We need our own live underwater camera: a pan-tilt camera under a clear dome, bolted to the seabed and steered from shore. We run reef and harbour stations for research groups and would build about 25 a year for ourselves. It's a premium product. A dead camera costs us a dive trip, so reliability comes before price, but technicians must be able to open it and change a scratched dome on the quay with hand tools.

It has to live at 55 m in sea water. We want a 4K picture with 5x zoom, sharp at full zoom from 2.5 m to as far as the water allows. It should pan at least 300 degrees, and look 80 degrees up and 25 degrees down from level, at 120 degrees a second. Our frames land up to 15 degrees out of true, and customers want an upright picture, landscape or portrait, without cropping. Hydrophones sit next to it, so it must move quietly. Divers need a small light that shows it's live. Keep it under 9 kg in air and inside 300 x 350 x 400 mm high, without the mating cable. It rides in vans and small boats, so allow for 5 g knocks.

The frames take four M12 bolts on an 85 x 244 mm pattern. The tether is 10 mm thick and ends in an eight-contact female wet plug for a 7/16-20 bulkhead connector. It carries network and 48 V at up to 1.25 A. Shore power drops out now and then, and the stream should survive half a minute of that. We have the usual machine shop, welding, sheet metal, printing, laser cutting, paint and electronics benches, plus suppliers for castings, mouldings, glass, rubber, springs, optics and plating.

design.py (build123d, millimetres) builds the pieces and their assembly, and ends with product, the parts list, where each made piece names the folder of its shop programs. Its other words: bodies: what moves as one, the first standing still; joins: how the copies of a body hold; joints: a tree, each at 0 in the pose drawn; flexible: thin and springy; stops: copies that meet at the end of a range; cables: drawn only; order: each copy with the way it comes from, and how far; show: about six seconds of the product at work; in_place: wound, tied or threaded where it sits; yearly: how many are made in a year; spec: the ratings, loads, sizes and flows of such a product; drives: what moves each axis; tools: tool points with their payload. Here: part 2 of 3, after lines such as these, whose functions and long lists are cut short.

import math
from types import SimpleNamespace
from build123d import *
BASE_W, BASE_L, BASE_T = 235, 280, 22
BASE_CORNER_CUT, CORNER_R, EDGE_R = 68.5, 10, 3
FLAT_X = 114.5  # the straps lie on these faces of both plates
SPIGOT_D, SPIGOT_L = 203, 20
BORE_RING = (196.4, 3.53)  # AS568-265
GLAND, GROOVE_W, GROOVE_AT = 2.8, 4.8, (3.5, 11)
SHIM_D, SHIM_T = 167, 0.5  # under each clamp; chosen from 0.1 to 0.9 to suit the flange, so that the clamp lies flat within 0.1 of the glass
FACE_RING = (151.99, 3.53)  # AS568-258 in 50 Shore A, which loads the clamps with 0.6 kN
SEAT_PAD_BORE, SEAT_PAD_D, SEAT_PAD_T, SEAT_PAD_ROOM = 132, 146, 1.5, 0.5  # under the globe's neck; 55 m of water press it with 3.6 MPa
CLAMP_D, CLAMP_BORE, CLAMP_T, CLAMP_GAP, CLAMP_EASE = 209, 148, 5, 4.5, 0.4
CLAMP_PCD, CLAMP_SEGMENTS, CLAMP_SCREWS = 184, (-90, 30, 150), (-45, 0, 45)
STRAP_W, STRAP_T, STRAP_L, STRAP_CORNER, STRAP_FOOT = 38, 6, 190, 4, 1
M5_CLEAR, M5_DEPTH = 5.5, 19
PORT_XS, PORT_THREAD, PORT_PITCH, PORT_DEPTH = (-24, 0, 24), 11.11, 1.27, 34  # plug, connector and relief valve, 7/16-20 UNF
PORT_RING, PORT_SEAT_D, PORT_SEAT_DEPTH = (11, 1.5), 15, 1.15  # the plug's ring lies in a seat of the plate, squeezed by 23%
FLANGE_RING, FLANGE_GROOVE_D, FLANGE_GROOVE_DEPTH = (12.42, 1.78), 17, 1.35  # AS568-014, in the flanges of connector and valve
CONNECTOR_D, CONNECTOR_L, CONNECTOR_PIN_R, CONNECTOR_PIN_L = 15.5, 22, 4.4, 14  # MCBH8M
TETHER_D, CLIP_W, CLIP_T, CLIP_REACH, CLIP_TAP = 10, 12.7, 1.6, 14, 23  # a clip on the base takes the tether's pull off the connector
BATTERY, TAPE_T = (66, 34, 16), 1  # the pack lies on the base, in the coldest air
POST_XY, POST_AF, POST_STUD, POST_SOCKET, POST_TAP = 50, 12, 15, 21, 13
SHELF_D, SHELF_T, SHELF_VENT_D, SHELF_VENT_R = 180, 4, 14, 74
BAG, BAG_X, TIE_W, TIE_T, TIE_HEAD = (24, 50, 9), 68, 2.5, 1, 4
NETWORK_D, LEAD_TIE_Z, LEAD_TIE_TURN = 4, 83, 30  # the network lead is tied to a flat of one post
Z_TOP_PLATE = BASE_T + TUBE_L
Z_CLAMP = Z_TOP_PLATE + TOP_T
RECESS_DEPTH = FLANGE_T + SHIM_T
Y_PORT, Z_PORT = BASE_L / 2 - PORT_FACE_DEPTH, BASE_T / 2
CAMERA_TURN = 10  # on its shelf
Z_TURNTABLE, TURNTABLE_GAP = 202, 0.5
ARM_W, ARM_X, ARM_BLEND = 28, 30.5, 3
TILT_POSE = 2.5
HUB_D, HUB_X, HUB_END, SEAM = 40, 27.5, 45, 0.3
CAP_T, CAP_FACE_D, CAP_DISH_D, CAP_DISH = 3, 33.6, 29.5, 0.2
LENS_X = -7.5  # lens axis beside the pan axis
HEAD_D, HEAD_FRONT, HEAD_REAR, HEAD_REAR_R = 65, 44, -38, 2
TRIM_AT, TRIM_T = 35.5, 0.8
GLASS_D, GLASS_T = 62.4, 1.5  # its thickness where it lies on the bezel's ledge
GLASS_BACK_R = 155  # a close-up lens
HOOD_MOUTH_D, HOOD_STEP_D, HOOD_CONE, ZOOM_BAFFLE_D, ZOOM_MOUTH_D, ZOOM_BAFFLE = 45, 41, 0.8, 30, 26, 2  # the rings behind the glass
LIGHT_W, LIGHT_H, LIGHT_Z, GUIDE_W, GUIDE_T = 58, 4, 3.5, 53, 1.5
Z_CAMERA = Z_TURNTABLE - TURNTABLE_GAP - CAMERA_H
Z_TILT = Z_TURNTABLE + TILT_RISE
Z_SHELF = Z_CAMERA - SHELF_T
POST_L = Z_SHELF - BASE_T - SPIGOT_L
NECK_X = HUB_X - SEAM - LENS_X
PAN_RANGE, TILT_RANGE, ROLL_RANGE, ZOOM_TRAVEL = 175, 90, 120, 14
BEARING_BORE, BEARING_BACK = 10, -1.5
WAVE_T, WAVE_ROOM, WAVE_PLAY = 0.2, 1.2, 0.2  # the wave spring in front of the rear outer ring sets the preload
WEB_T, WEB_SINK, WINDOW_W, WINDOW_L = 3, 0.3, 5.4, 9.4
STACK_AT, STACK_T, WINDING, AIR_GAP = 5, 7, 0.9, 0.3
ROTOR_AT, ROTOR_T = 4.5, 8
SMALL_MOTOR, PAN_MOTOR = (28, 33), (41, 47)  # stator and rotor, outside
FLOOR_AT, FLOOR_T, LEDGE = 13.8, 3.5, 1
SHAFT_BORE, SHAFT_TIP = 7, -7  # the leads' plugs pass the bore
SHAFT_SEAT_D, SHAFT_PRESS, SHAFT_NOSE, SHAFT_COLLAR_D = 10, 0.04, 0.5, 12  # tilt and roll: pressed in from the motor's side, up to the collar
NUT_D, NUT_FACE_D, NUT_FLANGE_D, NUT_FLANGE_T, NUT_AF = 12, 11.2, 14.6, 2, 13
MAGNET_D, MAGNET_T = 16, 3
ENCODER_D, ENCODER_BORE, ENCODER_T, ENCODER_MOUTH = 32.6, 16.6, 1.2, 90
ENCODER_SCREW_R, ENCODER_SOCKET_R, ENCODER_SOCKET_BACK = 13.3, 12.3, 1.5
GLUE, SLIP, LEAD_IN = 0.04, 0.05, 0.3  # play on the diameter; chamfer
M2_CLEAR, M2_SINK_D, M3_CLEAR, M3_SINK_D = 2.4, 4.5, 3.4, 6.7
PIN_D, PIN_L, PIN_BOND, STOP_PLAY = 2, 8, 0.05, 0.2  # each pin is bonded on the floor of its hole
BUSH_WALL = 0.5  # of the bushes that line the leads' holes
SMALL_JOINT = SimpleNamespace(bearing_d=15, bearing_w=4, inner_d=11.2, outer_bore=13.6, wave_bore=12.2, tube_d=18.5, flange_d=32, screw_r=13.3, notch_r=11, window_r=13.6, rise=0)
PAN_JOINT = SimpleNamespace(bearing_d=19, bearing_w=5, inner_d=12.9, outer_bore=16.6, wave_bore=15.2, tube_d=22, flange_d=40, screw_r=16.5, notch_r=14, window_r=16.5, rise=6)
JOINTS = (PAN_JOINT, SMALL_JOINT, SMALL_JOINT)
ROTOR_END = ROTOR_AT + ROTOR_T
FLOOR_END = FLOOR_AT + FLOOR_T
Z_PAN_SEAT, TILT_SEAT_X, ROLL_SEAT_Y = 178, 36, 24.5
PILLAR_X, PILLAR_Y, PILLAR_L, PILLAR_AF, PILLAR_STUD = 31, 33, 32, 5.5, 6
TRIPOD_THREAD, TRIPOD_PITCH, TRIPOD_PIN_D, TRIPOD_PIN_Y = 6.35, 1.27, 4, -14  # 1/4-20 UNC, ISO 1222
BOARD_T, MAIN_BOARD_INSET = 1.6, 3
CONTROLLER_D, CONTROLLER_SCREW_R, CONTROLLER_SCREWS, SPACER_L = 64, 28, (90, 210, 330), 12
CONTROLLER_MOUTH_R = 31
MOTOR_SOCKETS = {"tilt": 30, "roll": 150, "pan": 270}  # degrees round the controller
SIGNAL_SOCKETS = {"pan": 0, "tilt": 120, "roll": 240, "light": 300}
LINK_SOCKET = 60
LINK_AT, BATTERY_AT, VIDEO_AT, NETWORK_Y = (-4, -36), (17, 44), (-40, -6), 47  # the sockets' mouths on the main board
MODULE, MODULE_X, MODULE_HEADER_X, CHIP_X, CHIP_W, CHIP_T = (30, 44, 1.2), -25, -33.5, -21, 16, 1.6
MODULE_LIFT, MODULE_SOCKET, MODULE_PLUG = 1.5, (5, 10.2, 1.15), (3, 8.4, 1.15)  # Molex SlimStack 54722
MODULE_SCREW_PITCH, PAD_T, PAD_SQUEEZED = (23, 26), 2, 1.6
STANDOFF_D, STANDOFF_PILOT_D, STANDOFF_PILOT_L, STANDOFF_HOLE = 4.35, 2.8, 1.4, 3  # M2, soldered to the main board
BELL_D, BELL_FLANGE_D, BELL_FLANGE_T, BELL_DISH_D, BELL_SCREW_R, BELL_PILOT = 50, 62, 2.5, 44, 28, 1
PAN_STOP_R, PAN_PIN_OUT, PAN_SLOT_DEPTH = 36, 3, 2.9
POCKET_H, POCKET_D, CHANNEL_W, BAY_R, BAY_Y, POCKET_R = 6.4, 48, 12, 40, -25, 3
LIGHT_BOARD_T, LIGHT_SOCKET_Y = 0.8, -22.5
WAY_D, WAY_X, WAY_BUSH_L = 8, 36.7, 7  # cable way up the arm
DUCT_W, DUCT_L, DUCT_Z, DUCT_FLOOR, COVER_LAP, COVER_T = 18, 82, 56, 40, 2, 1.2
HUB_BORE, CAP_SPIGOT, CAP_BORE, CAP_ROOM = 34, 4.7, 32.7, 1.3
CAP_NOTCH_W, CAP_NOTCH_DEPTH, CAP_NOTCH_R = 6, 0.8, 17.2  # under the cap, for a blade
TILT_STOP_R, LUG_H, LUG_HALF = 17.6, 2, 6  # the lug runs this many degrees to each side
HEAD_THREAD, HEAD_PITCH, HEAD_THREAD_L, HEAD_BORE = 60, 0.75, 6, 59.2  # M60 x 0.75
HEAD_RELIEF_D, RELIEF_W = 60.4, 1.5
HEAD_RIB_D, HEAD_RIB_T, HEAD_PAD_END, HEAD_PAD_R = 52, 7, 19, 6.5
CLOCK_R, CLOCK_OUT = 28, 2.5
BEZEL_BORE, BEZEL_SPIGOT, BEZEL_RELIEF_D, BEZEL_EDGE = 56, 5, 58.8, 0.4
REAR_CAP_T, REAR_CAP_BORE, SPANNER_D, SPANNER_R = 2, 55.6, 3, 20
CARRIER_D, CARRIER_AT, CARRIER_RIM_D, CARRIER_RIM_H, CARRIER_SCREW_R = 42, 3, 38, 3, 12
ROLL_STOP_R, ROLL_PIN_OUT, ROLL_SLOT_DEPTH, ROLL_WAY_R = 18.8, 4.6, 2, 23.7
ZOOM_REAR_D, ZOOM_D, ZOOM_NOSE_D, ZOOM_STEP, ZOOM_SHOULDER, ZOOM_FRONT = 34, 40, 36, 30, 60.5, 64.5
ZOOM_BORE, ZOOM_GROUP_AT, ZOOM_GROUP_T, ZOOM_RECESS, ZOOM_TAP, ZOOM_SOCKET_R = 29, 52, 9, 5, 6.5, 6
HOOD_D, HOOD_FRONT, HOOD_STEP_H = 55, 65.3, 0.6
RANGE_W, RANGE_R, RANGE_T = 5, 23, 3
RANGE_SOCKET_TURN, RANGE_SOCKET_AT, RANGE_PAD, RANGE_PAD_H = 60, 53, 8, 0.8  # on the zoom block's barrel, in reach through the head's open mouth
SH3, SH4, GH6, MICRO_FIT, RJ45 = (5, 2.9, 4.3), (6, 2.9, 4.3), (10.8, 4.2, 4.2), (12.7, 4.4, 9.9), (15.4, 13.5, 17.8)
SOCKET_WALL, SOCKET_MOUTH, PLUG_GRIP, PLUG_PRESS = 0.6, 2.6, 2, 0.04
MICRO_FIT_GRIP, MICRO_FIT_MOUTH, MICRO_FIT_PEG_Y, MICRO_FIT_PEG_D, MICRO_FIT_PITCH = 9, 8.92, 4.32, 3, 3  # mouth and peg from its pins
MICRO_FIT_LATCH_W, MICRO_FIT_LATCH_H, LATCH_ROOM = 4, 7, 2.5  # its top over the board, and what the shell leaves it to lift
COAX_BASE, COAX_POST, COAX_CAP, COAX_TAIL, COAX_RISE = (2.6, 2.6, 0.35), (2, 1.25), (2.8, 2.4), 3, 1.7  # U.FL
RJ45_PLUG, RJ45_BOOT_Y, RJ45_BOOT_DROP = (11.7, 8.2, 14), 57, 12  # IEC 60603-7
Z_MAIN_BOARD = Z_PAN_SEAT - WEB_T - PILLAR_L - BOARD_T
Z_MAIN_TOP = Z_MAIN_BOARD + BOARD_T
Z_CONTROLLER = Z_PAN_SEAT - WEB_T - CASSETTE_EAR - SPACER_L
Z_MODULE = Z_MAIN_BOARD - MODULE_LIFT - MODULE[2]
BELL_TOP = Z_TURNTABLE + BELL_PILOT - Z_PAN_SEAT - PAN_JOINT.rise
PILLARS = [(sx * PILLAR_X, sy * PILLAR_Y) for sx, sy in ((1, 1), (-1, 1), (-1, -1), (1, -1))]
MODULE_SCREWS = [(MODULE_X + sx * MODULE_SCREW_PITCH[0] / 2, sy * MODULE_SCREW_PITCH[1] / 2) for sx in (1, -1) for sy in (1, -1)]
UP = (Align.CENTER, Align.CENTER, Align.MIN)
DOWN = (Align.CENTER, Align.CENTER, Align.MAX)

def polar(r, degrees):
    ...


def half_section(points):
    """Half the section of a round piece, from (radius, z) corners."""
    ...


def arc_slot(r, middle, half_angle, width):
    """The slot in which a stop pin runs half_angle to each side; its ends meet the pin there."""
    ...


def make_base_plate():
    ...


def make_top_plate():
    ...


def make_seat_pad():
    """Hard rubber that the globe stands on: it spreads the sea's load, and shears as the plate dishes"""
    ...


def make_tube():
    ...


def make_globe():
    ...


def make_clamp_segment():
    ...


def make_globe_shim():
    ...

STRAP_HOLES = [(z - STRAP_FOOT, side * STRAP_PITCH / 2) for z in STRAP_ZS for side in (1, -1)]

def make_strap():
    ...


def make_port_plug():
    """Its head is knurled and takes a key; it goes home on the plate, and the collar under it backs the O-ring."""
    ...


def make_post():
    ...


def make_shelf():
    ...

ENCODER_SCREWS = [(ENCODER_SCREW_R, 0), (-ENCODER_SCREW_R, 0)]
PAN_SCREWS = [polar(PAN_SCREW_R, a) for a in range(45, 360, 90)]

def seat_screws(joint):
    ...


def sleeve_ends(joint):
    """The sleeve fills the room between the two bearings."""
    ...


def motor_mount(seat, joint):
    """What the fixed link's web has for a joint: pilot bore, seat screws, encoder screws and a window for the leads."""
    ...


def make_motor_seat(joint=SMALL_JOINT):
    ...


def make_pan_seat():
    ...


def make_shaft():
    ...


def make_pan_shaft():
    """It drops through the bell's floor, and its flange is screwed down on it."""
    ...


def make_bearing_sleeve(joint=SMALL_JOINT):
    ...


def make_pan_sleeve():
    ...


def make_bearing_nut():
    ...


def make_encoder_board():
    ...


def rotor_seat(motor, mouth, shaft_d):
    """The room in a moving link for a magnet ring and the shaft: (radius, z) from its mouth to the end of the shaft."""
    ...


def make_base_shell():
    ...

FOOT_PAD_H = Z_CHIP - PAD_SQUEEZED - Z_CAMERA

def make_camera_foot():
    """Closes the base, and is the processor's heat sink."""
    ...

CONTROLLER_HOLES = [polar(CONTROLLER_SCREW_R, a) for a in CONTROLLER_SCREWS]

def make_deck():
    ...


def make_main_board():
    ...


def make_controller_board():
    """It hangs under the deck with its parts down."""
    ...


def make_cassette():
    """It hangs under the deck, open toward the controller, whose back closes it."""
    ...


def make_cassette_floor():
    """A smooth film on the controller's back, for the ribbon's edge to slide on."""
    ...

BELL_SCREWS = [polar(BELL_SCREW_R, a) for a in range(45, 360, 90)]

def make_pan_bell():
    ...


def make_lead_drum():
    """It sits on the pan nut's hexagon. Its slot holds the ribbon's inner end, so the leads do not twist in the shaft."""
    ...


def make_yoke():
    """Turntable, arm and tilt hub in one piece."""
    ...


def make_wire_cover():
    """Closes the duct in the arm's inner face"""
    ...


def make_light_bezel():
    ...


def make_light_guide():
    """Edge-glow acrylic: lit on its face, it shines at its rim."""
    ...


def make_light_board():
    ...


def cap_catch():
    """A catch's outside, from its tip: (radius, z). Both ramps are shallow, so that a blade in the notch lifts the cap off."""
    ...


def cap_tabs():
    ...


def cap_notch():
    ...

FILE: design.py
def make_hub_cap():
    with BuildPart() as cap:
        revolve(half_section([(0, CAP_ROOM), (CAP_BORE / 2, CAP_ROOM), (CAP_BORE / 2, -CAP_SPIGOT), *cap_catch(), (HUB_D / 2, 0), (HUB_D / 2, LEAD_IN),
                              (CAP_FACE_D / 2, CAP_T), (CAP_DISH_D / 2, CAP_T), (CAP_DISH_D / 2 - CAP_DISH, CAP_T - CAP_DISH), (0, CAP_T - CAP_DISH)]), Axis.Z)
        with BuildSketch():
            Circle(HUB_D / 2)
            add(cap_tabs(), mode=Mode.SUBTRACT)
        extrude(amount=-CAP_SPIGOT, mode=Mode.SUBTRACT)
        extrude(cap_notch(), CAP_NOTCH_DEPTH, mode=Mode.SUBTRACT)
    return cap.part


# ================================================================ head: z along the lens, x along the neck, y up
def blend_point(turn, t):
    """On the blend from the neck's mouth (t = 0) to the barrel (t = 1): the arc of a ball that touches both, at turn round the neck."""
    s, c, neck, barrel = math.sin(turn), math.cos(turn), HUB_D / 2, HEAD_D / 2
    b, k = 2 * (barrel - neck * s * s), NECK_X**2 + (neck * s) ** 2 - barrel**2
    r = 2 * k / (b + math.sqrt(b * b + 4 * c * c * k))
    centre = Vector(NECK_X, (neck + r) * s, (neck + r) * c)
    first, last = Vector(0, -s, -c), Vector(-NECK_X, -centre.Y, 0).normalized()
    angle = math.acos(first.dot(last))
    return centre + (first * math.sin((1 - t) * angle) + last * math.sin(t * angle)) * (r / math.sin(angle))


def head_body():
    """The barrel, and the neck lofted into it."""
    count, rows = 48, 8
    rings = [Wire([Edge.make_spline([blend_point(2 * math.pi * k / count, j / rows) for k in range(count)], periodic=True, parameters=list(range(count + 1)))]) for j in range(rows + 1)]
    blend = Shell.make_loft(rings).face()
    mouth, root = sorted((e for e in blend.edges() if e.is_closed), key=lambda e: e.length)
    barrel = Solid.make_cylinder(HEAD_D / 2, TRIM_AT - HEAD_REAR, Plane((0, 0, HEAD_REAR), x_dir=(-1, 0, 0), z_dir=(0, 0, 1)))
    side = barrel.faces().filter_by(GeomType.CYLINDER)[0].make_holes([Wire([root])])
    return Solid(Shell([side, blend, Face(Wire([mouth])), *barrel.faces().filter_by(GeomType.PLANE)]))


HEAD_PAD_X = TILT_SEAT_X - FLOOR_END - LENS_X


def head_room():
    """The barrel's bore beside the neck, where a flat pad carries the tilt shaft."""
    with BuildSketch() as room:
        Circle(HEAD_BORE / 2)
        with Locations((HEAD_PAD_X, 0)):
            Rectangle(HEAD_D, HEAD_D, align=(Align.MIN, Align.CENTER), mode=Mode.SUBTRACT)
        fillet(room.vertices(), HEAD_PAD_R)
    return room.sketch


NECK = Plane((NECK_X, 0, 0), x_dir=(0, -1, 0), z_dir=(1, 0, 0))


def tilt_lug():
    """The tilt stop's lug on the neck's mouth"""
    return NECK * arc_slot(TILT_STOP_R, 180, LUG_HALF, PIN_D)


def make_head_shell():
    thread, relief, bore, rib = HEAD_THREAD / 2, HEAD_RELIEF_D / 2, HEAD_BORE / 2, HEAD_RIB_D / 2
    front, rear = TRIM_AT - HEAD_THREAD_L, HEAD_REAR + HEAD_THREAD_L
    with BuildPart() as shell:
        add(head_body())
        fillet(shell.edges().group_by(Axis.Z)[0], HEAD_REAR_R)
        revolve(half_section([(0, HEAD_REAR), (thread, HEAD_REAR), (thread, rear), (relief, rear), (relief, rear + RELIEF_W), (bore, rear + RELIEF_W), (bore, -ROLL_SEAT_Y),
                              (rib, -ROLL_SEAT_Y), (rib, HEAD_PAD_END), (bore, HEAD_PAD_END), (bore, front - RELIEF_W), (relief, front - RELIEF_W), (relief, front),
                              (thread, front), (thread, TRIM_AT), (0, TRIM_AT)]), Axis.Z, mode=Mode.SUBTRACT)
        extrude(Pos(0, 0, HEAD_RIB_T - ROLL_SEAT_Y) * head_room(), HEAD_PAD_END + ROLL_SEAT_Y - HEAD_RIB_T, mode=Mode.SUBTRACT)
        extrude(tilt_lug(), LUG_H, dir=(1, 0, 0))
        with Locations(NECK):
            ledge = NECK_X + LENS_X - TILT_SEAT_X + ROTOR_END
            floor = ledge + FLOOR_AT - ROTOR_END
            for d, depth in ((SMALL_MOTOR[1], ledge), (SMALL_MOTOR[1] - 2 * LEDGE, floor)):
                Cylinder(d / 2, depth, align=DOWN, mode=Mode.SUBTRACT)
            with Locations((0, 0, -floor)):
                CounterSinkHole(SHAFT_SEAT_D / 2, SHAFT_SEAT_D / 2 + LEAD_IN, 2 * FLOOR_T, 90)
        with Locations((0, CLOCK_R, -ROLL_SEAT_Y)):
            Cylinder((PIN_D + PIN_BOND) / 2, PIN_L - CLOCK_OUT, align=UP, mode=Mode.SUBTRACT)
    return shell.part


def make_trim_ring():
    with BuildPart() as ring:
        Cylinder(HEAD_D / 2, TRIM_T, align=UP)
        Hole(HEAD_THREAD / 2 + SLIP)
    return ring.part


GLASS_AT = HEAD_FRONT - GLASS_T - 0.1


def make_bezel():
    r, thread, relief, bore, seat = HEAD_D / 2, HEAD_THREAD / 2, BEZEL_RELIEF_D / 2, BEZEL_BORE / 2, GLASS_D / 2 + SLIP
    back, shoulder = TRIM_AT - BEZEL_SPIGOT, TRIM_AT + TRIM_T
    with BuildPart() as bezel:
        revolve(half_section([(bore, back), (thread - 0.5, back), (thread, back + 0.5), (thread, TRIM_AT - RELIEF_W), (relief, TRIM_AT - RELIEF_W), (relief, TRIM_AT),
                              (thread, TRIM_AT), (thread, shoulder), (r, shoulder), (r, HEAD_FRONT - BEZEL_EDGE), (r - BEZEL_EDGE, HEAD_FRONT),
                              (seat, HEAD_FRONT), (seat, GLASS_AT), (bore, GLASS_AT)]), Axis.Z)
    return bezel.part


REAR_CAP_L = -ROLL_SEAT_Y - WEB_T - HEAD_REAR


def make_rear_cap():
    """Screws into the barrel and clamps the roll plate"""
    thread, skirt, bore, run = HEAD_THREAD / 2, BEZEL_RELIEF_D / 2, REAR_CAP_BORE / 2, HEAD_THREAD_L - 1
    with BuildPart() as cap:
        revolve(half_section([(0, 0), (thread - 0.5, 0), (thread, 0.5), (thread, run - 0.6), (skirt, run), (skirt, REAR_CAP_L - LEAD_IN), (skirt - LEAD_IN, REAR_CAP_L),
                              (bore, REAR_CAP_L), (bore, REAR_CAP_T), (0, REAR_CAP_T)]), Axis.Z)
        with GridLocations(0, 2 * SPANNER_R, 1, 2):
            Hole(SPANNER_D / 2)
    return cap.part


def roll_plate_outline():
    with BuildSketch() as outline:
        Circle(HEAD_BORE / 2 - SLIP)
        with Locations((CLOCK_R + PIN_D - STOP_PLAY, 0)):
            SlotOverall(3 * PIN_D, PIN_D + 2 * SLIP, mode=Mode.SUBTRACT)
        with Locations((0, -ROLL_WAY_R)):
            SlotOverall(WINDOW_L, WINDOW_W, mode=Mode.SUBTRACT)
    return outline.sketch


def make_roll_plate():
    with BuildPart() as plate:
        extrude(roll_plate_outline(), -WEB_T)
        motor_mount(Location(), SMALL_JOINT)
        extrude(arc_slot(ROLL_STOP_R, 90, ROLL_RANGE, PIN_D + 2 * STOP_PLAY), ROLL_SLOT_DEPTH, dir=(0, 0, -1), mode=Mode.SUBTRACT)
    return plate.part


CARRIER_SCREWS = [polar(CARRIER_SCREW_R, a) for a in (90, 210, 330)]
CARRIER_PIN_DEPTH = PIN_L - ROLL_PIN_OUT


def make_lens_carrier():
    r, pilot, top, c = CARRIER_D / 2, (ZOOM_REAR_D + SLIP) / 2, FLOOR_END + CARRIER_RIM_H, LEAD_IN
    with BuildPart() as carrier:
        revolve(half_section([*rotor_seat(SMALL_MOTOR, CARRIER_AT, SHAFT_SEAT_D), (pilot, FLOOR_END), (pilot, top - c), (pilot + c, top), (CARRIER_RIM_D / 2, top),
                              (r, FLOOR_END - 1), (r, CARRIER_AT)]), Axis.Z)
        with Locations([Pos(x, y, FLOOR_AT) * Rot(180, 0, 0) for x, y in CARRIER_SCREWS]):
            CounterSinkHole(M2_CLEAR / 2, M2_SINK_D / 2 + WEB_SINK, FLOOR_T, 90)
        with Locations((0, ROLL_STOP_R, CARRIER_AT)):
            Cylinder((PIN_D + PIN_BOND) / 2, CARRIER_PIN_DEPTH, align=UP, mode=Mode.SUBTRACT)
    return carrier.part


def range_window():
    with BuildSketch() as window:
        with Locations((-RANGE_R, 0)):
            RectangleRounded(2 * RANGE_W, RANGE_W, 1, align=(Align.MAX, Align.CENTER))
    return window.sketch


def hood_mouth():
    """A cone and a step down to the zoom block's nose: (radius, z)."""
    step, floor = HOOD_STEP_D / 2, HOOD_FRONT - HOOD_CONE - HOOD_STEP_H
    return [(HOOD_MOUTH_D / 2, HOOD_FRONT), (step, HOOD_FRONT - HOOD_CONE), (step, floor), ((ZOOM_NOSE_D + GLUE) / 2, floor)]


def make_lens_hood():
    with BuildPart() as hood:
        revolve(half_section([((ZOOM_NOSE_D + GLUE) / 2, ZOOM_SHOULDER), (HOOD_D / 2, ZOOM_SHOULDER), (HOOD_D / 2, HOOD_FRONT), *hood_mouth()]), Axis.Z)
        extrude(Pos(0, 0, ZOOM_SHOULDER) * range_window(), HOOD_FRONT - ZOOM_SHOULDER, mode=Mode.SUBTRACT)
    return hood.part


# ================================================================ bought parts
def make_screw(d, length, head_d, head_h, key, head="cap"):
    """A socket screw with a cap, button or countersunk head."""
    with BuildPart() as screw:
        Cylinder(d / 2, length, align=DOWN)
        chamfer(screw.edges().group_by(Axis.Z)[0], 0.12 * d)
        if head == "countersunk":
            Cone(d / 2, head_d / 2, (head_d - d) / 2, align=DOWN)
        elif head == "button":
            with BuildSketch(Plane.XZ):
                with BuildLine():
                    Polyline((0.2 * head_d, head_h), (0, head_h), (0, 0), (head_d / 2, 0), (head_d / 2, 0.15 * head_h))
                    RadiusArc((0.2 * head_d, head_h), (head_d / 2, 0.15 * head_h), 0.55 * head_d)
                make_face()
            revolve(axis=Axis.Z)
        else:
            Cylinder(head_d / 2, head_h, align=UP)
            chamfer(screw.edges().group_by(Axis.Z)[-1], 0.08 * d)
        with BuildSketch(Plane.XY.offset(head_h)):
            RegularPolygon(key / 2, 6, major_radius=False)
        extrude(amount=-0.4 * d, mode=Mode.SUBTRACT)
    return screw.part


def make_ring(bore, outside, width):
    with BuildPart() as ring:
        Cylinder(outside / 2, width, align=UP)
        Hole(bore / 2)
    return ring.part


def make_insert():
    with BuildPart() as insert:
        Cylinder(2, 4, align=DOWN)
        Hole(1.5)
    return insert.part


def make_block(length, width, height, edge=0):
    with BuildPart() as block:
        Box(length, width, height, align=UP)
        if edge:
            fillet(block.edges(), edge)
    return block.part


def make_o_ring(bore, cord):
    with BuildPart() as ring:
        Torus((bore + cord) / 2, cord / 2)
    return ring.part


def make_pin(d, length):
    with BuildPart() as pin:
        Cylinder(d / 2, length, align=UP)
        chamfer(pin.edges().filter_by(GeomType.CIRCLE), 0.1 * d)
    return pin.part


def make_outer_ring(joint):
    """Of a bearing, with its shields."""
    r, w, shield, inner = joint.bearing_d / 2, joint.bearing_w, joint.outer_bore / 2, joint.inner_d / 2 + SLIP
    with BuildPart() as ring:
        revolve(half_section([(shield, 0), (r, 0), (r, w), (shield, w), (shield, w - 0.3), (inner, w - 0.3), (inner, 0.3), (shield, 0.3)]), Axis.Z)
    return ring.part


def make_inner_ring(joint):
    return make_ring(BEARING_BORE, joint.inner_d, joint.bearing_w)


def make_wave_spring(joint):
    """Three waves, as fitted."""
    rise = (WAVE_ROOM - WAVE_T) / 2
    rims = [Edge.make_spline([Vector(*polar(d / 2, a), rise * (1 - math.cos(math.radians(3 * a)))) for a in range(0, 360, 15)], periodic=True)
            for d in (joint.wave_bore, joint.bearing_d - WAVE_PLAY)]
    with BuildPart() as spring:
        add(Solid.extrude(Face.make_surface_from_curves(*rims), (0, 0, WAVE_T)))
    return spring.part


def make_stator(motor, joint):
    """Twelve wound teeth."""
    r, root = motor[0] / 2, joint.tube_d / 2 + 1.8
    with BuildPart() as stator:
        with BuildSketch(Plane.XY.offset(STACK_AT)):
            Circle(r)
            Circle(joint.tube_d / 2, mode=Mode.SUBTRACT)
            with PolarLocations(root, 12, 15):
                Rectangle(r, 1, align=(Align.MIN, Align.CENTER), mode=Mode.SUBTRACT)
        extrude(amount=STACK_T)
        with Locations((0, 0, STACK_AT + STACK_T / 2)), PolarLocations(root, 12):
            Box(r - root - 0.8, 4, STACK_T + 2 * WINDING, align=(Align.MIN, Align.CENTER, Align.CENTER))
    return stator.part


def make_rotor(motor):
    """A steel ring with fourteen magnets."""
    bore = motor[0] / 2 + AIR_GAP
    with BuildPart() as rotor:
        with BuildSketch(Plane.XY.offset(ROTOR_AT)):
            Circle((motor[1] - GLUE) / 2)
            Circle(bore, mode=Mode.SUBTRACT)
            with PolarLocations(bore, 14):
                Rectangle(2, 1, mode=Mode.SUBTRACT)
        extrude(amount=ROTOR_T)
        chamfer(rotor.edges().group_by(Axis.Z)[-1].sort_by(SortBy.LENGTH)[-1], LEAD_IN)
    return rotor.part


def make_front_glass():
    """Flat outside. Its convex back lies on the edge of the bezel's ledge, at z = 0, and the glue fills the wedge round it."""
    with BuildPart() as glass:
        with Locations((0, 0, GLASS_T)):
            Cylinder(GLASS_D / 2, GLASS_D / 2, align=DOWN)
        with Locations((0, 0, math.sqrt(GLASS_BACK_R**2 - (BEZEL_BORE / 2) ** 2))):
            Sphere(GLASS_BACK_R, mode=Mode.INTERSECT)
    return glass.part


def make_zoom_block():
    rear, front, nose, bore, lip = ZOOM_REAR_D / 2, ZOOM_D / 2, ZOOM_NOSE_D / 2, ZOOM_BORE / 2, ZOOM_GROUP_AT + ZOOM_GROUP_T
    recess, floor, baffle, mouth = FLOOR_END + ZOOM_RECESS, ZOOM_GROUP_AT - ZOOM_TRAVEL, ZOOM_BAFFLE_D / 2, ZOOM_MOUTH_D / 2
    with BuildPart() as block:
        revolve(half_section([(0, recess), (8, recess), (8, FLOOR_END), (rear, FLOOR_END), (rear, ZOOM_STEP), (front, ZOOM_STEP + 3), (front, ZOOM_SHOULDER), (nose, ZOOM_SHOULDER),
                              (nose, ZOOM_FRONT), (baffle, ZOOM_FRONT), (baffle, ZOOM_FRONT - ZOOM_BAFFLE), (mouth, ZOOM_FRONT - ZOOM_BAFFLE), (mouth, lip),
                              (bore, lip), (bore, floor), (0, floor)]), Axis.Z)
        with Locations([(x, y, FLOOR_END) for x, y in CARRIER_SCREWS]):
            Cylinder(1, ZOOM_TAP, align=UP, mode=Mode.SUBTRACT)
        with Locations(Rot(0, 0, RANGE_SOCKET_TURN) * Pos(front + RANGE_PAD_H, 0, RANGE_SOCKET_AT)):
            Box(3 * RANGE_PAD_H, RANGE_PAD, RANGE_PAD, align=(Align.MAX, Align.CENTER, Align.MAX))
    return block.part


def make_zoom_group():
    r, glass, top = ZOOM_BORE / 2 - SLIP, 12.5, ZOOM_GROUP_AT + ZOOM_GROUP_T
    with BuildPart() as group:
        with BuildSketch(Plane.XZ):
            with BuildLine():
                Polyline((0, top + 2), (0, ZOOM_GROUP_AT), (r, ZOOM_GROUP_AT), (r, top), (glass, top))
                TangentArc((0, top + 2), (glass, top), tangent=(1, 0))
            make_face()
        revolve(axis=Axis.Z)
    return group.part


def make_pillar(length):
    """A hexagon spacer: its stud up from z = 0, its tapped hole at the lower end."""
    with BuildPart() as pillar:
        with BuildSketch():
            RegularPolygon(PILLAR_AF / 2, 6, major_radius=False)
        extrude(amount=-length)
        Cylinder(1.5, PILLAR_STUD, align=UP)
        with Locations((0, 0, -length)):
            Cylinder(1.5, 8, align=UP, mode=Mode.SUBTRACT)
    return pillar.part

def make_processor_module():
    """It hangs under the main board, with its chip down."""
    with BuildPart() as module:
        with Locations((MODULE_X, 0, -MODULE_LIFT)):
            Box(*MODULE, align=DOWN)
        with Locations([(x, y, -MODULE_LIFT) for x, y in MODULE_SCREWS]):
            Hole(1.1)
        with Locations((MODULE_HEADER_X, 0, -MODULE_LIFT)):
            Box(MODULE_PLUG[0] + PLUG_PRESS, *MODULE_PLUG[1:], align=UP)
        with Locations((CHIP_X, 0, -MODULE_LIFT - MODULE[2])):
            Box(CHIP_W, CHIP_W, CHIP_T, align=DOWN)
    return module.part


def make_module_socket():
    with BuildPart() as socket:
        Box(*MODULE_SOCKET, align=DOWN)
        with Locations((0, 0, -MODULE_LIFT)):
            Box(*MODULE_PLUG, align=UP, mode=Mode.SUBTRACT)
    return socket.part


def make_standoff():
    with BuildPart() as standoff:
        Cylinder(STANDOFF_D / 2, MODULE_LIFT, align=DOWN)
        Cylinder(STANDOFF_PILOT_D / 2, STANDOFF_PILOT_L, align=UP)
        Hole(1)
    return standoff.part


def nose_of(size):
    return RJ45_PLUG if size == RJ45 else (size[0] - 2 * SOCKET_WALL, size[1] - 2 * SOCKET_WALL, size[2] - 1)


def keyed_nose(size, press=0):
    """A plug's section: the rib on one side lets it in one way only."""
    width, thick, _ = nose_of(size)
    with BuildSketch() as nose:
        Rectangle(width + press, thick)
        with Locations((0, thick / 2)):
            Rectangle(width / 3, thick / 3)
    return nose.sketch


def make_socket(size):
    """Its mouth lies at z = 0 and looks up."""
    with BuildPart() as socket:
        Box(*size, align=DOWN)
        extrude(keyed_nose(size), -nose_of(size)[2], mode=Mode.SUBTRACT)
    return socket.part


def make_plug(size, grip=PLUG_GRIP):
    with BuildPart() as plug:
        extrude(keyed_nose(size, PLUG_PRESS), -nose_of(size)[2])
        if size == RJ45:
            Box(*RJ45_PLUG[:2], RJ45_BOOT_Y - NETWORK_Y, align=UP)
            with Locations((0, 5, RJ45_BOOT_Y - NETWORK_Y)):
                Box(13, RJ45_BOOT_DROP + 5, 9, align=(Align.CENTER, Align.MAX, Align.CENTER))
        else:
            Box(size[0], size[1] - SOCKET_WALL, grip, align=UP)
    return plug.part


def make_battery_plug():
    """Its latch rocks on a rib; the nose lies over the socket, and the thumb's end outside the shell."""
    top = MICRO_FIT_LATCH_H - MICRO_FIT[1] / 2
    with BuildPart() as plug:
        add(make_plug(MICRO_FIT, MICRO_FIT_GRIP))
        with Locations((0, top, MICRO_FIT_GRIP)):
            Box(MICRO_FIT_LATCH_W, 1.2, MICRO_FIT_GRIP + 4, align=(Align.CENTER, Align.MAX, Align.MAX))
        with Locations((0, top, MICRO_FIT_GRIP / 3)):
            Box(MICRO_FIT_LATCH_W, top, 1, align=(Align.CENTER, Align.MAX, Align.CENTER))
    return plug.part


def make_coax_socket():
    with BuildPart() as socket:
        Box(*COAX_BASE, align=UP)
        Cylinder(COAX_POST[0] / 2, COAX_POST[1], align=UP)
    return socket.part


def make_coax_plug():
    """Its lead leaves along x."""
    d, top = COAX_CAP
    with BuildPart() as plug:
        with Locations((0, 0, COAX_BASE[2])):
            Cylinder(d / 2, top - COAX_BASE[2], align=UP)
        with Locations((0, 0, COAX_RISE)):
            Box(COAX_TAIL, d / 2, 2 * (top - COAX_RISE), align=(Align.MIN, Align.CENTER, Align.CENTER))
        Cylinder((COAX_POST[0] - PLUG_PRESS) / 2, COAX_POST[1], align=UP, mode=Mode.SUBTRACT)
    return plug.part


CONNECTOR_TAIL = 25.4  # the long-thread versions


def flange_groove():
    with BuildSketch() as groove:
        Circle(FLANGE_GROOVE_D / 2)
        Circle(FLANGE_RING[0] / 2, mode=Mode.SUBTRACT)
    return groove.sketch


def make_bulkhead_connector():
    """The camera carries the pins, each sheathed in rubber at its root; the live tether has the sockets."""
    with BuildPart() as connector:
        Cylinder(PORT_THREAD / 2, CONNECTOR_TAIL, align=DOWN)
        with BuildSketch():
            RegularPolygon(9.5, 6, major_radius=False)
        extrude(amount=7)
        Cylinder(CONNECTOR_D / 2, CONNECTOR_L, align=UP)
        chamfer(connector.edges().group_by(Axis.Z)[-1], 1)
        with Locations((0, 0, CONNECTOR_L)), PolarLocations(CONNECTOR_PIN_R, 8):
            Cylinder(1.4, CONNECTOR_PIN_L / 2, align=UP)
            Cylinder(1, CONNECTOR_PIN_L, align=UP)
        chamfer(connector.edges().group_by(Axis.Z)[-1], 0.5)
        extrude(flange_groove(), FLANGE_GROOVE_DEPTH, mode=Mode.SUBTRACT)
    return connector.part


def make_relief_valve():
    """Lets out the gas of a failed cell, or pressure that a leak has trapped; the sea holds it shut."""
    with BuildPart() as valve:
        Cylinder(PORT_THREAD / 2, CONNECTOR_TAIL, align=DOWN)
        Cylinder(9.5, 4, align=UP)
        with BuildSketch():
            RegularPolygon(7, 6, major_radius=False)
        extrude(amount=11)
        Cylinder(6.5, 15, align=UP)
        chamfer(valve.edges().group_by(Axis.Z)[-1], 1)
        Cylinder(2.5, CONNECTOR_TAIL, align=DOWN, mode=Mode.SUBTRACT)
        extrude(flange_groove(), FLANGE_GROOVE_DEPTH, mode=Mode.SUBTRACT)
    return valve.part


def make_tether_clip():
    with BuildPart() as clip:
        with BuildSketch(Plane.XZ):
            with Locations((CLIP_REACH, TETHER_D / 2 + CLIP_T)):
                Circle(TETHER_D / 2 + CLIP_T)
                Circle(TETHER_D / 2, mode=Mode.SUBTRACT)
            with Locations((-CLIP_W / 2, 0)):
                Rectangle(CLIP_REACH + CLIP_W / 2 - 1, CLIP_T, align=Align.MIN)
        extrude(amount=CLIP_W / 2, both=True)
        Hole(M5_CLEAR / 2)
    return clip.part


def make_cable_tie():
    with BuildPart() as tie:
        with BuildSketch(Plane.XZ):
            with Locations((0, (SHELF_T - BAG[2]) / 2)):
                RectangleRounded(BAG[0] + 2 * TIE_T, BAG[2] + SHELF_T + 2 * TIE_T, TIE_T)
                Rectangle(BAG[0], BAG[2] + SHELF_T, mode=Mode.SUBTRACT)
        extrude(amount=TIE_W / 2, both=True)
        with Locations((0, 0, -BAG[2])):
            Box(TIE_HEAD, TIE_HEAD, TIE_HEAD, align=DOWN)
    return tie.part


LEAD_BESIDE = (POST_AF + NETWORK_D) / 2


def make_lead_tie():
    """Drawn round a post and the network lead."""
    tip, half = LEAD_BESIDE + NETWORK_D / 2, 0.6 * NETWORK_D
    with BuildPart() as tie:
        with BuildSketch() as loop:
            Polygon((tip, half), *(polar(POST_AF / math.sqrt(3), a) for a in range(90, 271, 60)), (tip, -half), align=None)
        extrude(offset(loop.sketch, TIE_T, mode=Mode.PRIVATE), TIE_W / 2, both=True)
        extrude(loop.sketch, TIE_W, both=True, mode=Mode.SUBTRACT)
        with Locations((-POST_AF / 2, 0)):
            Box(TIE_HEAD, TIE_HEAD, TIE_HEAD, align=(Align.MAX, Align.CENTER, Align.CENTER))
    return tie.part


def make_window_bush():
    """A length of sleeve, which takes the window's shape."""
    with BuildPart() as bush:
        with BuildSketch():
            SlotOverall(WINDOW_L - GLUE, WINDOW_W - GLUE)
            SlotOverall(WINDOW_L - 2 * BUSH_WALL, WINDOW_W - 2 * BUSH_WALL, mode=Mode.SUBTRACT)
        extrude(amount=-WEB_T)
    return bush.part


def make_half_bush():
    """Lines the top of the tilt hub's window, whose lower half opens into the arm."""
    with BuildPart() as bush:
        add(make_window_bush())
        split(bisect_by=Plane.XZ, keep=Keep.BOTTOM)
    return bush.part


# ================================================================ places
PORTS = [Location(Plane((x, Y_PORT, Z_PORT), x_dir=(1, 0, 0), z_dir=(0, 1, 0))) for x in PORT_XS]
CLIP = Location(Plane(((BASE_CORNER_CUT - BASE_W) / 2, (BASE_L - BASE_CORNER_CUT) / 2, Z_PORT), x_dir=(0, 0, 1), z_dir=(-1, 1, 0)))
CAMERA = Rot(0, 0, CAMERA_TURN)  # the places below, down to NETWORK_PLACE, are the camera's own
PAN = Pos(0, 0, Z_PAN_SEAT)
BELL = PAN * Pos(0, 0, PAN_JOINT.rise)
CASSETTE = Pos(0, 0, Z_CONTROLLER)
TILT = Location(Plane((TILT_SEAT_X, 0, Z_TILT), x_dir=(0, -1, 0), z_dir=(-1, 0, 0)))
LENS = Pos(LENS_X, 0, Z_TILT) * Rot(90 - TILT_POSE, 0, 0)
ROLL = LENS * Pos(0, 0, -ROLL_SEAT_Y) * Rot(0, 0, 90)
YOKE = Pos(0, 0, Z_TURNTABLE)
SEATS = (PAN, TILT, ROLL)
FLIP = Rot(0, 180, 0)
ENCODER = Pos(0, 0, -WEB_T) * FLIP


def side_socket(size, mouth, outward, up):
    """The place of a socket that lies on a board, from the point of the board under its mouth."""
    return Location(Plane(Vector(mouth) + Vector(up) * size[1] / 2, x_dir=Vector(up).cross(Vector(outward)), z_dir=outward))


def rim_socket(size, angle):
    return side_socket(size, (*polar(CONTROLLER_MOUTH_R, angle), Z_CONTROLLER - BOARD_T), (*polar(1, angle), 0), (0, 0, -1))


ENCODER_SOCKET = side_socket(SH4, (SOCKET_MOUTH - ENCODER_SOCKET_BACK, ENCODER_SOCKET_R, -WEB_T - ENCODER_T), (1, 0, 0), (0, 0, -1))
LIGHT_SOCKET = side_socket(SH4, (0, LIGHT_SOCKET_Y + SOCKET_MOUTH, Z_TURNTABLE + POCKET_H - LIGHT_BOARD_T), (0, 1, 0), (0, 0, -1))
RANGE_SOCKET = ROLL * Rot(0, 0, RANGE_SOCKET_TURN) * side_socket(SH4, (ZOOM_D / 2 + RANGE_PAD_H, 0, RANGE_SOCKET_AT), (0, 0, 1), (1, 0, 0))
SIGNAL_PLACES = [*(seat * ENCODER_SOCKET for seat in SEATS), LIGHT_SOCKET, *(rim_socket(SH4, a) for a in SIGNAL_SOCKETS.values()), RANGE_SOCKET]
MOTOR_PLACES = [rim_socket(SH3, a) for a in MOTOR_SOCKETS.values()]
POWER_PLACES = [rim_socket(GH6, LINK_SOCKET), side_socket(GH6, (*LINK_AT, Z_MAIN_TOP), (1, 0, 0), (0, 0, 1))]
BATTERY_PLACE = side_socket(MICRO_FIT, (*BATTERY_AT, Z_MAIN_TOP), (0, 1, 0), (0, 0, 1))
VIDEO_PLACES = [Pos(*VIDEO_AT, Z_MAIN_TOP) * Rot(0, 0, -90), ROLL * Pos(ZOOM_SOCKET_R, 0, FLOOR_END + ZOOM_RECESS) * FLIP]
NETWORK_PLACE = side_socket(RJ45, (0, NETWORK_Y, Z_MAIN_TOP), (0, 1, 0), (0, 0, 1))
CLAMP_PLACES = [Pos(*polar(CLAMP_PCD / 2, a + b), Z_CLAMP + CLAMP_T) for a in CLAMP_SEGMENTS for b in CLAMP_SCREWS]
STRAP_PLACES = [Location(Plane((side * FLAT_X, 0, STRAP_FOOT), x_dir=(0, 0, 1), z_dir=(side, 0, 0))) for side in (1, -1)]
WASHER_PLACES = CLAMP_PLACES + [strap * Pos(*hole, STRAP_T) for strap in STRAP_PLACES for hole in STRAP_HOLES] + [CLIP * Pos(0, 0, CLIP_T)]
POST_PLACES = [Pos(sx * POST_XY, sy * POST_XY, BASE_T + SPIGOT_L) for sx, sy in ((1, 1), (-1, 1), (-1, -1), (1, -1))]
LEAD_TIE = Pos(-POST_XY, POST_XY, LEAD_TIE_Z) * Rot(0, 0, LEAD_TIE_TURN)
WINDOW_PLACES = [PAN * Pos(0, -PAN_JOINT.window_r), ROLL * Pos(0, -SMALL_JOINT.window_r), ROLL * Pos(0, -ROLL_WAY_R)]
BORE_RING_ZS = [z for at in GROOVE_AT for z in (BASE_T + at + GROOVE_W / 2, Z_TOP_PLATE - at - GROOVE_W / 2)]
Z_GLOBE = Z_CLAMP - RECESS_DEPTH
WASHER_T, TRIPOD_WASHER_T = 1, 1.6

if __name__ == "__main__":
    clamp_segment, shim, strap, post = make_clamp_segment(), make_globe_shim(), make_strap(), make_post()
    bore_ring, flange_ring, washer = make_o_ring(*BORE_RING), make_o_ring(*FLANGE_RING), make_ring(5.3, 10, WASHER_T)
    housing_screw, shelf_screw = make_screw(5, 20, 9.5, 2.75, 3, "button"), make_screw(4, 12, 7.6, 2.2, 2.5, "button")
    sunk_screw, foot_screw = make_screw(2, 6, M2_SINK_D, 0, 1.3, "countersunk"), make_screw(3, 16, M3_SINK_D, 0, 2, "countersunk")
    lens_screw, standoff = make_screw(2, 8, M2_SINK_D, 0, 1.3, "countersunk"), make_standoff()
    window_bush, way_bush = make_window_bush(), make_ring(WAY_D - 2 * BUSH_WALL, WAY_D - GLUE, WAY_BUSH_L)
    short_screw, bell_screw, board_screw = make_screw(2, 4, 3.8, 2, 1.5), make_screw(2, 6, 3.8, 2, 1.5), make_screw(3, 6, 5.7, 1.65, 2, "button")
    motor_seat, shaft, bearing_nut, encoder_board = make_motor_seat(), make_shaft(), make_bearing_nut(), make_encoder_board()
    inner_ring, outer_ring, magnet = make_inner_ring(SMALL_JOINT), make_outer_ring(SMALL_JOINT), make_ring(NUT_D, MAGNET_D, MAGNET_T)
    pan_inner_ring, pan_outer_ring = make_inner_ring(PAN_JOINT), make_outer_ring(PAN_JOINT)
    sleeve, wave_spring, coax_socket, coax_plug = make_bearing_sleeve(), make_wave_spring(SMALL_JOINT), make_coax_socket(), make_coax_plug()
    stator, rotor, pin, insert = make_stator(SMALL_MOTOR, SMALL_JOINT), make_rotor(SMALL_MOTOR), make_pin(PIN_D, PIN_L), make_insert()
    pillar, spacer, bag, tie = make_pillar(PILLAR_L), make_pillar(SPACER_L), make_block(*BAG, 2), make_cable_tie()
    signal_socket, motor_socket, power_socket = make_socket(SH4), make_socket(SH3), make_socket(GH6)
    signal_plug, motor_plug, power_plug = make_plug(SH4), make_plug(SH3), make_plug(GH6)
    light_bezel, light_guide = make_light_bezel(), make_light_guide()
    pan_bearings = [CAMERA * PAN * Pos(0, 0, z) for z in (BEARING_BACK, sleeve_ends(PAN_JOINT)[1])]
    bearings = [CAMERA * seat * Pos(0, 0, z) for seat in (TILT, ROLL) for z in (BEARING_BACK, sleeve_ends(SMALL_JOINT)[1])]
    pan_gap, gaps = CAMERA * PAN * Pos(0, 0, sleeve_ends(PAN_JOINT)[0]), [CAMERA * seat * Pos(0, 0, sleeve_ends(SMALL_JOINT)[0]) for seat in (TILT, ROLL)]
    assembly = Compound(children=[
        Location() * make_base_plate(),  # Base plate-1
        Pos(0, 0, BASE_T) * make_tube(),  # Tube-1
        Pos(0, 0, Z_TOP_PLATE) * make_top_plate(),  # Top plate-1
        Pos(0, 0, Z_GLOBE) * make_globe(),  # Globe-1
        *[Pos(0, 0, Z_CLAMP) * Rot(0, 0, a) * clamp_segment for a in CLAMP_SEGMENTS],  # Clamp segment
        *[Pos(0, 0, Z_CLAMP - SHIM_T) * Rot(0, 0, a) * shim for a in CLAMP_SEGMENTS],  # Globe shim
        *[place * strap for place in STRAP_PLACES],  # Strap
        *[place * washer for place in WASHER_PLACES],  # Washer
        *[place * Pos(0, 0, WASHER_T) * housing_screw for place in WASHER_PLACES],  # Housing screw
        *[Pos(0, 0, z) * bore_ring for z in sorted(BORE_RING_ZS)],  # Bore O-ring
        Pos(0, 0, Z_GLOBE - SEAT_PAD_T) * make_seat_pad(),  # Seat pad-1
        Pos(0, 0, Z_GLOBE - GLAND / 2) * make_o_ring(*FACE_RING),  # Globe O-ring-1
        PORTS[0] * Pos(0, 0, -PORT_SEAT_DEPTH / 2) * make_o_ring(*PORT_RING),  # Port O-ring-1
        PORTS[0] * make_port_plug(),  # Port plug-1
        *[port * Pos(0, 0, FLANGE_GROOVE_DEPTH / 2) * flange_ring for port in PORTS[1:]],  # Flange O-ring
        PORTS[1] * make_bulkhead_connector(),  # Bulkhead connector-1
        PORTS[2] * make_relief_valve(),  # Relief valve-1
        CLIP * make_tether_clip(),  # Tether clip-1
        *[place * post for place in POST_PLACES],  # Post
        CAMERA * Pos(0, 0, Z_SHELF) * make_shelf(),  # Shelf-1
        *[place * Pos(0, 0, POST_L + SHELF_T) * shelf_screw for place in POST_PLACES],  # Shelf screw
        CAMERA * Pos(0, TRIPOD_PIN_Y, Z_SHELF - 1) * make_pin(TRIPOD_PIN_D, PIN_L),  # Tripod pin-1
        Pos(0, 0, Z_SHELF - TRIPOD_WASHER_T) * make_ring(6.4, 12, TRIPOD_WASHER_T),  # Tripod washer-1
        Pos(0, 0, Z_SHELF - TRIPOD_WASHER_T) * FLIP * make_screw(TRIPOD_THREAD, 12.7, 11.1, 3.4, 4, "button"),  # Tripod screw-1
        *[CAMERA * Pos(x, 0, Z_SHELF - BAG[2]) * bag for x in (BAG_X, -BAG_X)],  # Drying bag
        *[CAMERA * Pos(x, 0, Z_SHELF) * tie for x in (BAG_X, -BAG_X)],  # Cable tie
        LEAD_TIE * make_lead_tie(),  # Lead tie-1
        CAMERA * Pos(0, 0, Z_CAMERA) * make_camera_foot(),  # Camera foot-1
        CAMERA * Pos(0, 0, Z_CAMERA) * make_base_shell(),  # Base shell-1
        *[CAMERA * PAN * Pos(x, y) * FLIP * insert for x, y in PILLARS],  # Insert
        CAMERA * PAN * make_deck(),  # Deck-1
        *[CAMERA * PAN * Pos(x, y, -WEB_T) * pillar for x, y in PILLARS],  # Pillar
        *[CAMERA * Pos(x, y, Z_CAMERA + WEB_SINK) * FLIP * foot_screw for x, y in PILLARS],  # Foot screw
        CAMERA * Pos(0, 0, Z_MAIN_BOARD) * make_main_board(),  # Main board-1
        CAMERA * Pos(MODULE_HEADER_X, 0, Z_MAIN_BOARD) * make_module_socket(),  # Module socket-1
        *[CAMERA * Pos(x, y, Z_MAIN_BOARD) * standoff for x, y in MODULE_SCREWS],  # Standoff
        CAMERA * Pos(0, 0, Z_MAIN_BOARD) * make_processor_module(),  # Processor module-1
        *[CAMERA * Pos(x, y, Z_MODULE) * FLIP * short_screw for x, y in MODULE_SCREWS],  # Module screw
        CAMERA * Pos(CHIP_X, 0, Z_CAMERA + FOOT_PAD_H) * make_block(CHIP_W, CHIP_W, PAD_T),  # Thermal pad-1
        CAMERA * Pos(0, 0, BASE_T + SPIGOT_L) * make_block(BATTERY[0] - 6, BATTERY[1] - 6, TAPE_T),  # Battery tape-1
        CAMERA * Pos(0, 0, BASE_T + SPIGOT_L + TAPE_T) * make_block(*BATTERY, 2),  # Battery-1
        CAMERA * CASSETTE * make_lead_drum(),  # Lead drum-1
        CAMERA * CASSETTE * make_cassette(),  # Cassette-1
        CAMERA * CASSETTE * make_cassette_floor(),  # Cassette floor-1
        *[CAMERA * CASSETTE * Pos(x, y, SPACER_L) * spacer for x, y in CONTROLLER_HOLES],  # Spacer
        CAMERA * Pos(0, 0, Z_CONTROLLER) * Rot(180, 0, 0) * make_controller_board(),  # Controller board-1
        *[CAMERA * Pos(x, y, Z_CONTROLLER - BOARD_T) * FLIP * board_screw for x, y in CONTROLLER_HOLES],  # Board screw
        CAMERA * PAN * make_pan_seat(),  # Pan seat-1
        *[place * pan_outer_ring for place in pan_bearings],  # Pan bearing outer ring
        *[place * pan_inner_ring for place in pan_bearings],  # Pan bearing inner ring
        pan_gap * make_pan_sleeve(),  # Pan sleeve-1
        pan_gap * make_wave_spring(PAN_JOINT),  # Pan wave spring-1
        CAMERA * BELL * make_stator(PAN_MOTOR, PAN_JOINT),  # Pan stator-1
        CAMERA * BELL * make_rotor(PAN_MOTOR),  # Pan rotor-1
        CAMERA * PAN * make_pan_shaft(),  # Pan shaft-1
        *[CAMERA * BELL * Pos(x, y, FLOOR_AT + WEB_SINK) * FLIP * sunk_screw for x, y in PAN_SCREWS],  # Shaft screw
        *[CAMERA * seat * motor_seat for seat in (TILT, ROLL)],  # Motor seat
        *[place * outer_ring for place in bearings],  # Bearing outer ring
        *[place * inner_ring for place in bearings],  # Bearing inner ring
        *[place * sleeve for place in gaps],  # Bearing sleeve
        *[place * wave_spring for place in gaps],  # Wave spring
        *[CAMERA * seat * stator for seat in (TILT, ROLL)],  # Stator
        *[CAMERA * seat * rotor for seat in (TILT, ROLL)],  # Rotor
        *[CAMERA * seat * shaft for seat in (TILT, ROLL)],  # Shaft
        *[CAMERA * seat * bearing_nut for seat in SEATS],  # Bearing nut
        *[CAMERA * seat * Pos(0, 0, SHAFT_TIP + NUT_FLANGE_T) * magnet for seat in SEATS],  # Encoder magnet
        *[CAMERA * seat * ENCODER * encoder_board for seat in SEATS],  # Encoder board
        *[CAMERA * seat * ENCODER * Pos(x, y, ENCODER_T) * short_screw for seat in SEATS for x, y in ENCODER_SCREWS],  # Encoder screw
        *[CAMERA * seat * ENCODER * Pos(x, y, -WEB_SINK) * sunk_screw for seat, joint in zip(SEATS, JOINTS) for x, y in seat_screws(joint)],  # Seat screw
        CAMERA * BELL * make_pan_bell(),  # Pan bell-1
        *[CAMERA * BELL * Pos(x, y, BELL_TOP - BELL_FLANGE_T) * FLIP * bell_screw for x, y in BELL_SCREWS],  # Bell screw
        CAMERA * YOKE * make_yoke(),  # Yoke-1
        CAMERA * YOKE * Pos(-PAN_STOP_R, 0, -PAN_PIN_OUT) * pin,  # Stop pin-1
        CAMERA * YOKE * Location(Plane.YZ.offset(ARM_X)) * make_wire_cover(),  # Wire cover-1
        *[CAMERA * YOKE * Rot(0, 0, a) * light_bezel for a in (0, 180)],  # Light bezel
        *[CAMERA * YOKE * Pos(0, 0, LIGHT_Z - GUIDE_T / 2) * Rot(0, 0, a) * light_guide for a in (0, 180)],  # Light guide
        CAMERA * YOKE * Pos(0, 0, POCKET_H) * FLIP * make_light_board(),  # Light board-1
        CAMERA * TILT * Pos(0, 0, TILT_SEAT_X - HUB_END) * FLIP * make_hub_cap(),  # Hub cap-1
        CAMERA * LENS * make_head_shell(),  # Head shell-1
        CAMERA * LENS * Pos(0, 0, TRIM_AT) * make_trim_ring(),  # Trim ring-1
        CAMERA * LENS * make_bezel(),  # Bezel-1
        CAMERA * LENS * Pos(0, 0, GLASS_AT) * make_front_glass(),  # Front glass-1
        CAMERA * LENS * Pos(0, 0, HEAD_REAR) * make_rear_cap(),  # Rear cap-1
        CAMERA * ROLL * make_roll_plate(),  # Roll plate-1
        CAMERA * ROLL * Pos(CLOCK_R, 0, -CLOCK_OUT) * pin,  # Clocking pin-1
        CAMERA * ROLL * make_lens_carrier(),  # Lens carrier-1
        CAMERA * ROLL * Pos(0, ROLL_STOP_R, CARRIER_AT - ROLL_PIN_OUT) * pin,  # Stop pin-2
        *[CAMERA * ROLL * Pos(x, y, FLOOR_AT + WEB_SINK) * FLIP * lens_screw for x, y in CARRIER_SCREWS],  # Lens screw
        CAMERA * ROLL * make_zoom_block(),  # Zoom block-1
        CAMERA * ROLL * make_zoom_group(),  # Zoom group-1
        CAMERA * ROLL * make_lens_hood(),  # Lens hood-1
        CAMERA * ROLL * Pos(-RANGE_R - 2, 0, HOOD_FRONT - RANGE_T) * make_block(4, RANGE_W - 2 * SLIP, RANGE_T, 1),  # Range sensor-1
        *[CAMERA * place * window_bush for place in WINDOW_PLACES],  # Window bush
        CAMERA * TILT * Pos(0, -SMALL_JOINT.window_r) * make_half_bush(),  # Hub bush-1
        *[CAMERA * YOKE * Pos(WAY_X, 0, z) * way_bush for z in (POCKET_H, DUCT_Z + DUCT_L / 2)],  # Arm bush
        *[CAMERA * place * signal_socket for place in SIGNAL_PLACES],  # Signal socket
        *[CAMERA * place * signal_plug for place in SIGNAL_PLACES],  # Signal plug
        *[CAMERA * place * motor_socket for place in MOTOR_PLACES],  # Motor socket
        *[CAMERA * place * motor_plug for place in MOTOR_PLACES],  # Motor plug
        *[CAMERA * place * power_socket for place in POWER_PLACES],  # Power socket
        *[CAMERA * place * power_plug for place in POWER_PLACES],  # Power plug
        CAMERA * BATTERY_PLACE * make_socket(MICRO_FIT),  # Battery socket-1
        CAMERA * BATTERY_PLACE * make_battery_plug(),  # Battery plug-1
        *[CAMERA * place * coax_socket for place in VIDEO_PLACES],  # Video socket
        *[CAMERA * place * coax_plug for place in VIDEO_PLACES],  # Video plug
        CAMERA * NETWORK_PLACE * make_socket(RJ45),  # Network socket-1
        CAMERA * NETWORK_PLACE * make_plug(RJ45),  # Network plug-1
    ])


# ================================================================ product
def copies(name, first, last=None):
    return [f"{name}-{k}" for k in range(first, (last or first) + 1)]


def spot(place, *point):
    """A point of one of the camera's places, in the product."""
    return list((CAMERA * place * Pos(*point)).position)


def way(place, *direction):
    return [b - a for a, b in zip(spot(place, 0, 0, 0), spot(place, *direction))]


def thread(male, d, pitch, start, end):
    return {"male": male, "d": d, "pitch": pitch, "from": list(start), "to": list(end)}


def along_z(male, d, pitch, start, end):
    return thread(male, d, pitch, (0, 0, start), (0, 0, end))


def made(folder, material, finish, *threads):
    return {"folder": folder, "material": material, "finish": finish, **({"threads": list(threads)} if threads else {})}


def bought(name, material, finish, grams, *threads):
    return {"bought": name, "material": material, "finish": finish, "grams": grams, **({"threads": list(threads)} if threads else {})}


def standard(name, finish="stainless steel", **more):
    return {"bought": name, "finish": finish, **more}


def put(names, source=None, travel=30):
    names = [names] if isinstance(names, str) else names
    return {"put": names, **({"from": list(source), "travel": travel} if source else {})}


def group(name, *steps):
    return {"group": name, "steps": list(steps)}


HERE = Location()

ABOVE, BELOW = (0, 0, 1), (0, 0, -1)
RIGHT, LEFT, FRONT, REAR = way(HERE, 1, 0, 0), way(HERE, -1, 0, 0), way(HERE, 0, -1, 0), way(HERE, 0, 1, 0)
AHEAD, BEHIND = way(LENS, 0, 0, 1), way(LENS, 0, 0, -1)
CLIP_OUT = list(Plane(CLIP).z_dir)
STATORS, ROTORS = ("Pan stator-1", "Stator-1", "Stator-2"), ("Pan rotor-1", "Rotor-1", "Rotor-2")
BELLS, SHAFTS = ("Pan bell-1", "Head shell-1", "Lens carrier-1"), ("Pan shaft-1", *copies("Shaft", 1, 2))
MOTOR_SEATS, SLEEVES = ("Pan seat-1", *copies("Motor seat", 1, 2)), ("Pan sleeve-1", *copies("Bearing sleeve", 1, 2))
WAVE_SPRINGS = ("Pan wave spring-1", *copies("Wave spring", 1, 2))
OUTER_RINGS, INNER_RINGS = ((copies(f"Pan bearing {ring}", 1, 2), copies(f"Bearing {ring}", 1, 2), copies(f"Bearing {ring}", 3, 4)) for ring in ("outer ring", "inner ring"))


def fixed_side(k):
    """The copies of joint k (1 pan, 2 tilt, 3 roll) that stand with the link before it."""
    return [MOTOR_SEATS[k - 1], STATORS[k - 1], f"Encoder board-{k}", f"Signal socket-{k}", f"Signal plug-{k}", WAVE_SPRINGS[k - 1],
            *OUTER_RINGS[k - 1], *copies("Encoder screw", 2 * k - 1, 2 * k), *copies("Seat screw", 4 * k - 3, 4 * k)]


def moving_side(k):
    return [BELLS[k - 1], ROTORS[k - 1], SHAFTS[k - 1], SLEEVES[k - 1], f"Bearing nut-{k}", f"Encoder magnet-{k}", *INNER_RINGS[k - 1]]


def joint_joins(k):
    return [[STATORS[k - 1], MOTOR_SEATS[k - 1], "glue"], [ROTORS[k - 1], BELLS[k - 1], "glue"], [OUTER_RINGS[k - 1][1], MOTOR_SEATS[k - 1], "glue"],
            [f"Bearing nut-{k}", SHAFTS[k - 1], "glue"],  # medium threadlocker: the nut holds the angle's zero even after its preload has settled
            [f"Encoder magnet-{k}", f"Bearing nut-{k}", "glue"], [f"Signal socket-{k}", f"Encoder board-{k}", "solder"]]


def motor_steps(k):
    """Builds the stator's side of joint k, and screws it to its web."""
    ahead, behind = way(SEATS[k - 1], 0, 0, 1), way(SEATS[k - 1], 0, 0, -1)
    rear, front = map(list, zip(OUTER_RINGS[k - 1], INNER_RINGS[k - 1]))
    return [group(f"motor {k}", put(MOTOR_SEATS[k - 1]), put(front, ahead), put(SLEEVES[k - 1], behind), put(WAVE_SPRINGS[k - 1], behind),
                  put(rear, behind), put(STATORS[k - 1], ahead)),
            put(f"@motor {k}", ahead), put(copies("Seat screw", 4 * k - 3, 4 * k), behind, 15)]


def encoder_steps(k):
    """Clamps the inner rings of joint k on their sleeve with the nut, at 0.8 N m and wet with threadlocker, which leaves the balls the spring's 20 N; then fits the encoder."""
    behind = way(SEATS[k - 1], 0, 0, -1)
    return [group(f"nut {k}", put(f"Bearing nut-{k}"), put(f"Encoder magnet-{k}", way(SEATS[k - 1], 0, 0, 1))), put(f"@nut {k}", behind, 60),
            group(f"encoder {k}", put(f"Encoder board-{k}"), put(f"Signal socket-{k}", behind), plug_in(f"Signal plug-{k}", SIGNAL_PLACES[k - 1])),
            put(f"@encoder {k}", behind, 60), put(copies("Encoder screw", 2 * k - 1, 2 * k), behind, 60)]


def plug_in(name, place):
    return put(name, way(place, 0, 0, 1), 20)


def plug_at_rim(name, place):
    """Up between controller and shell, then inward."""
    return {"put": [name], "path": [way(place, 0, 0, 5), [0, 0, -40]]}


# ---------------------------------------------------------------- leads
BEND = 3.1  # radius of a lead's bends, in diameters
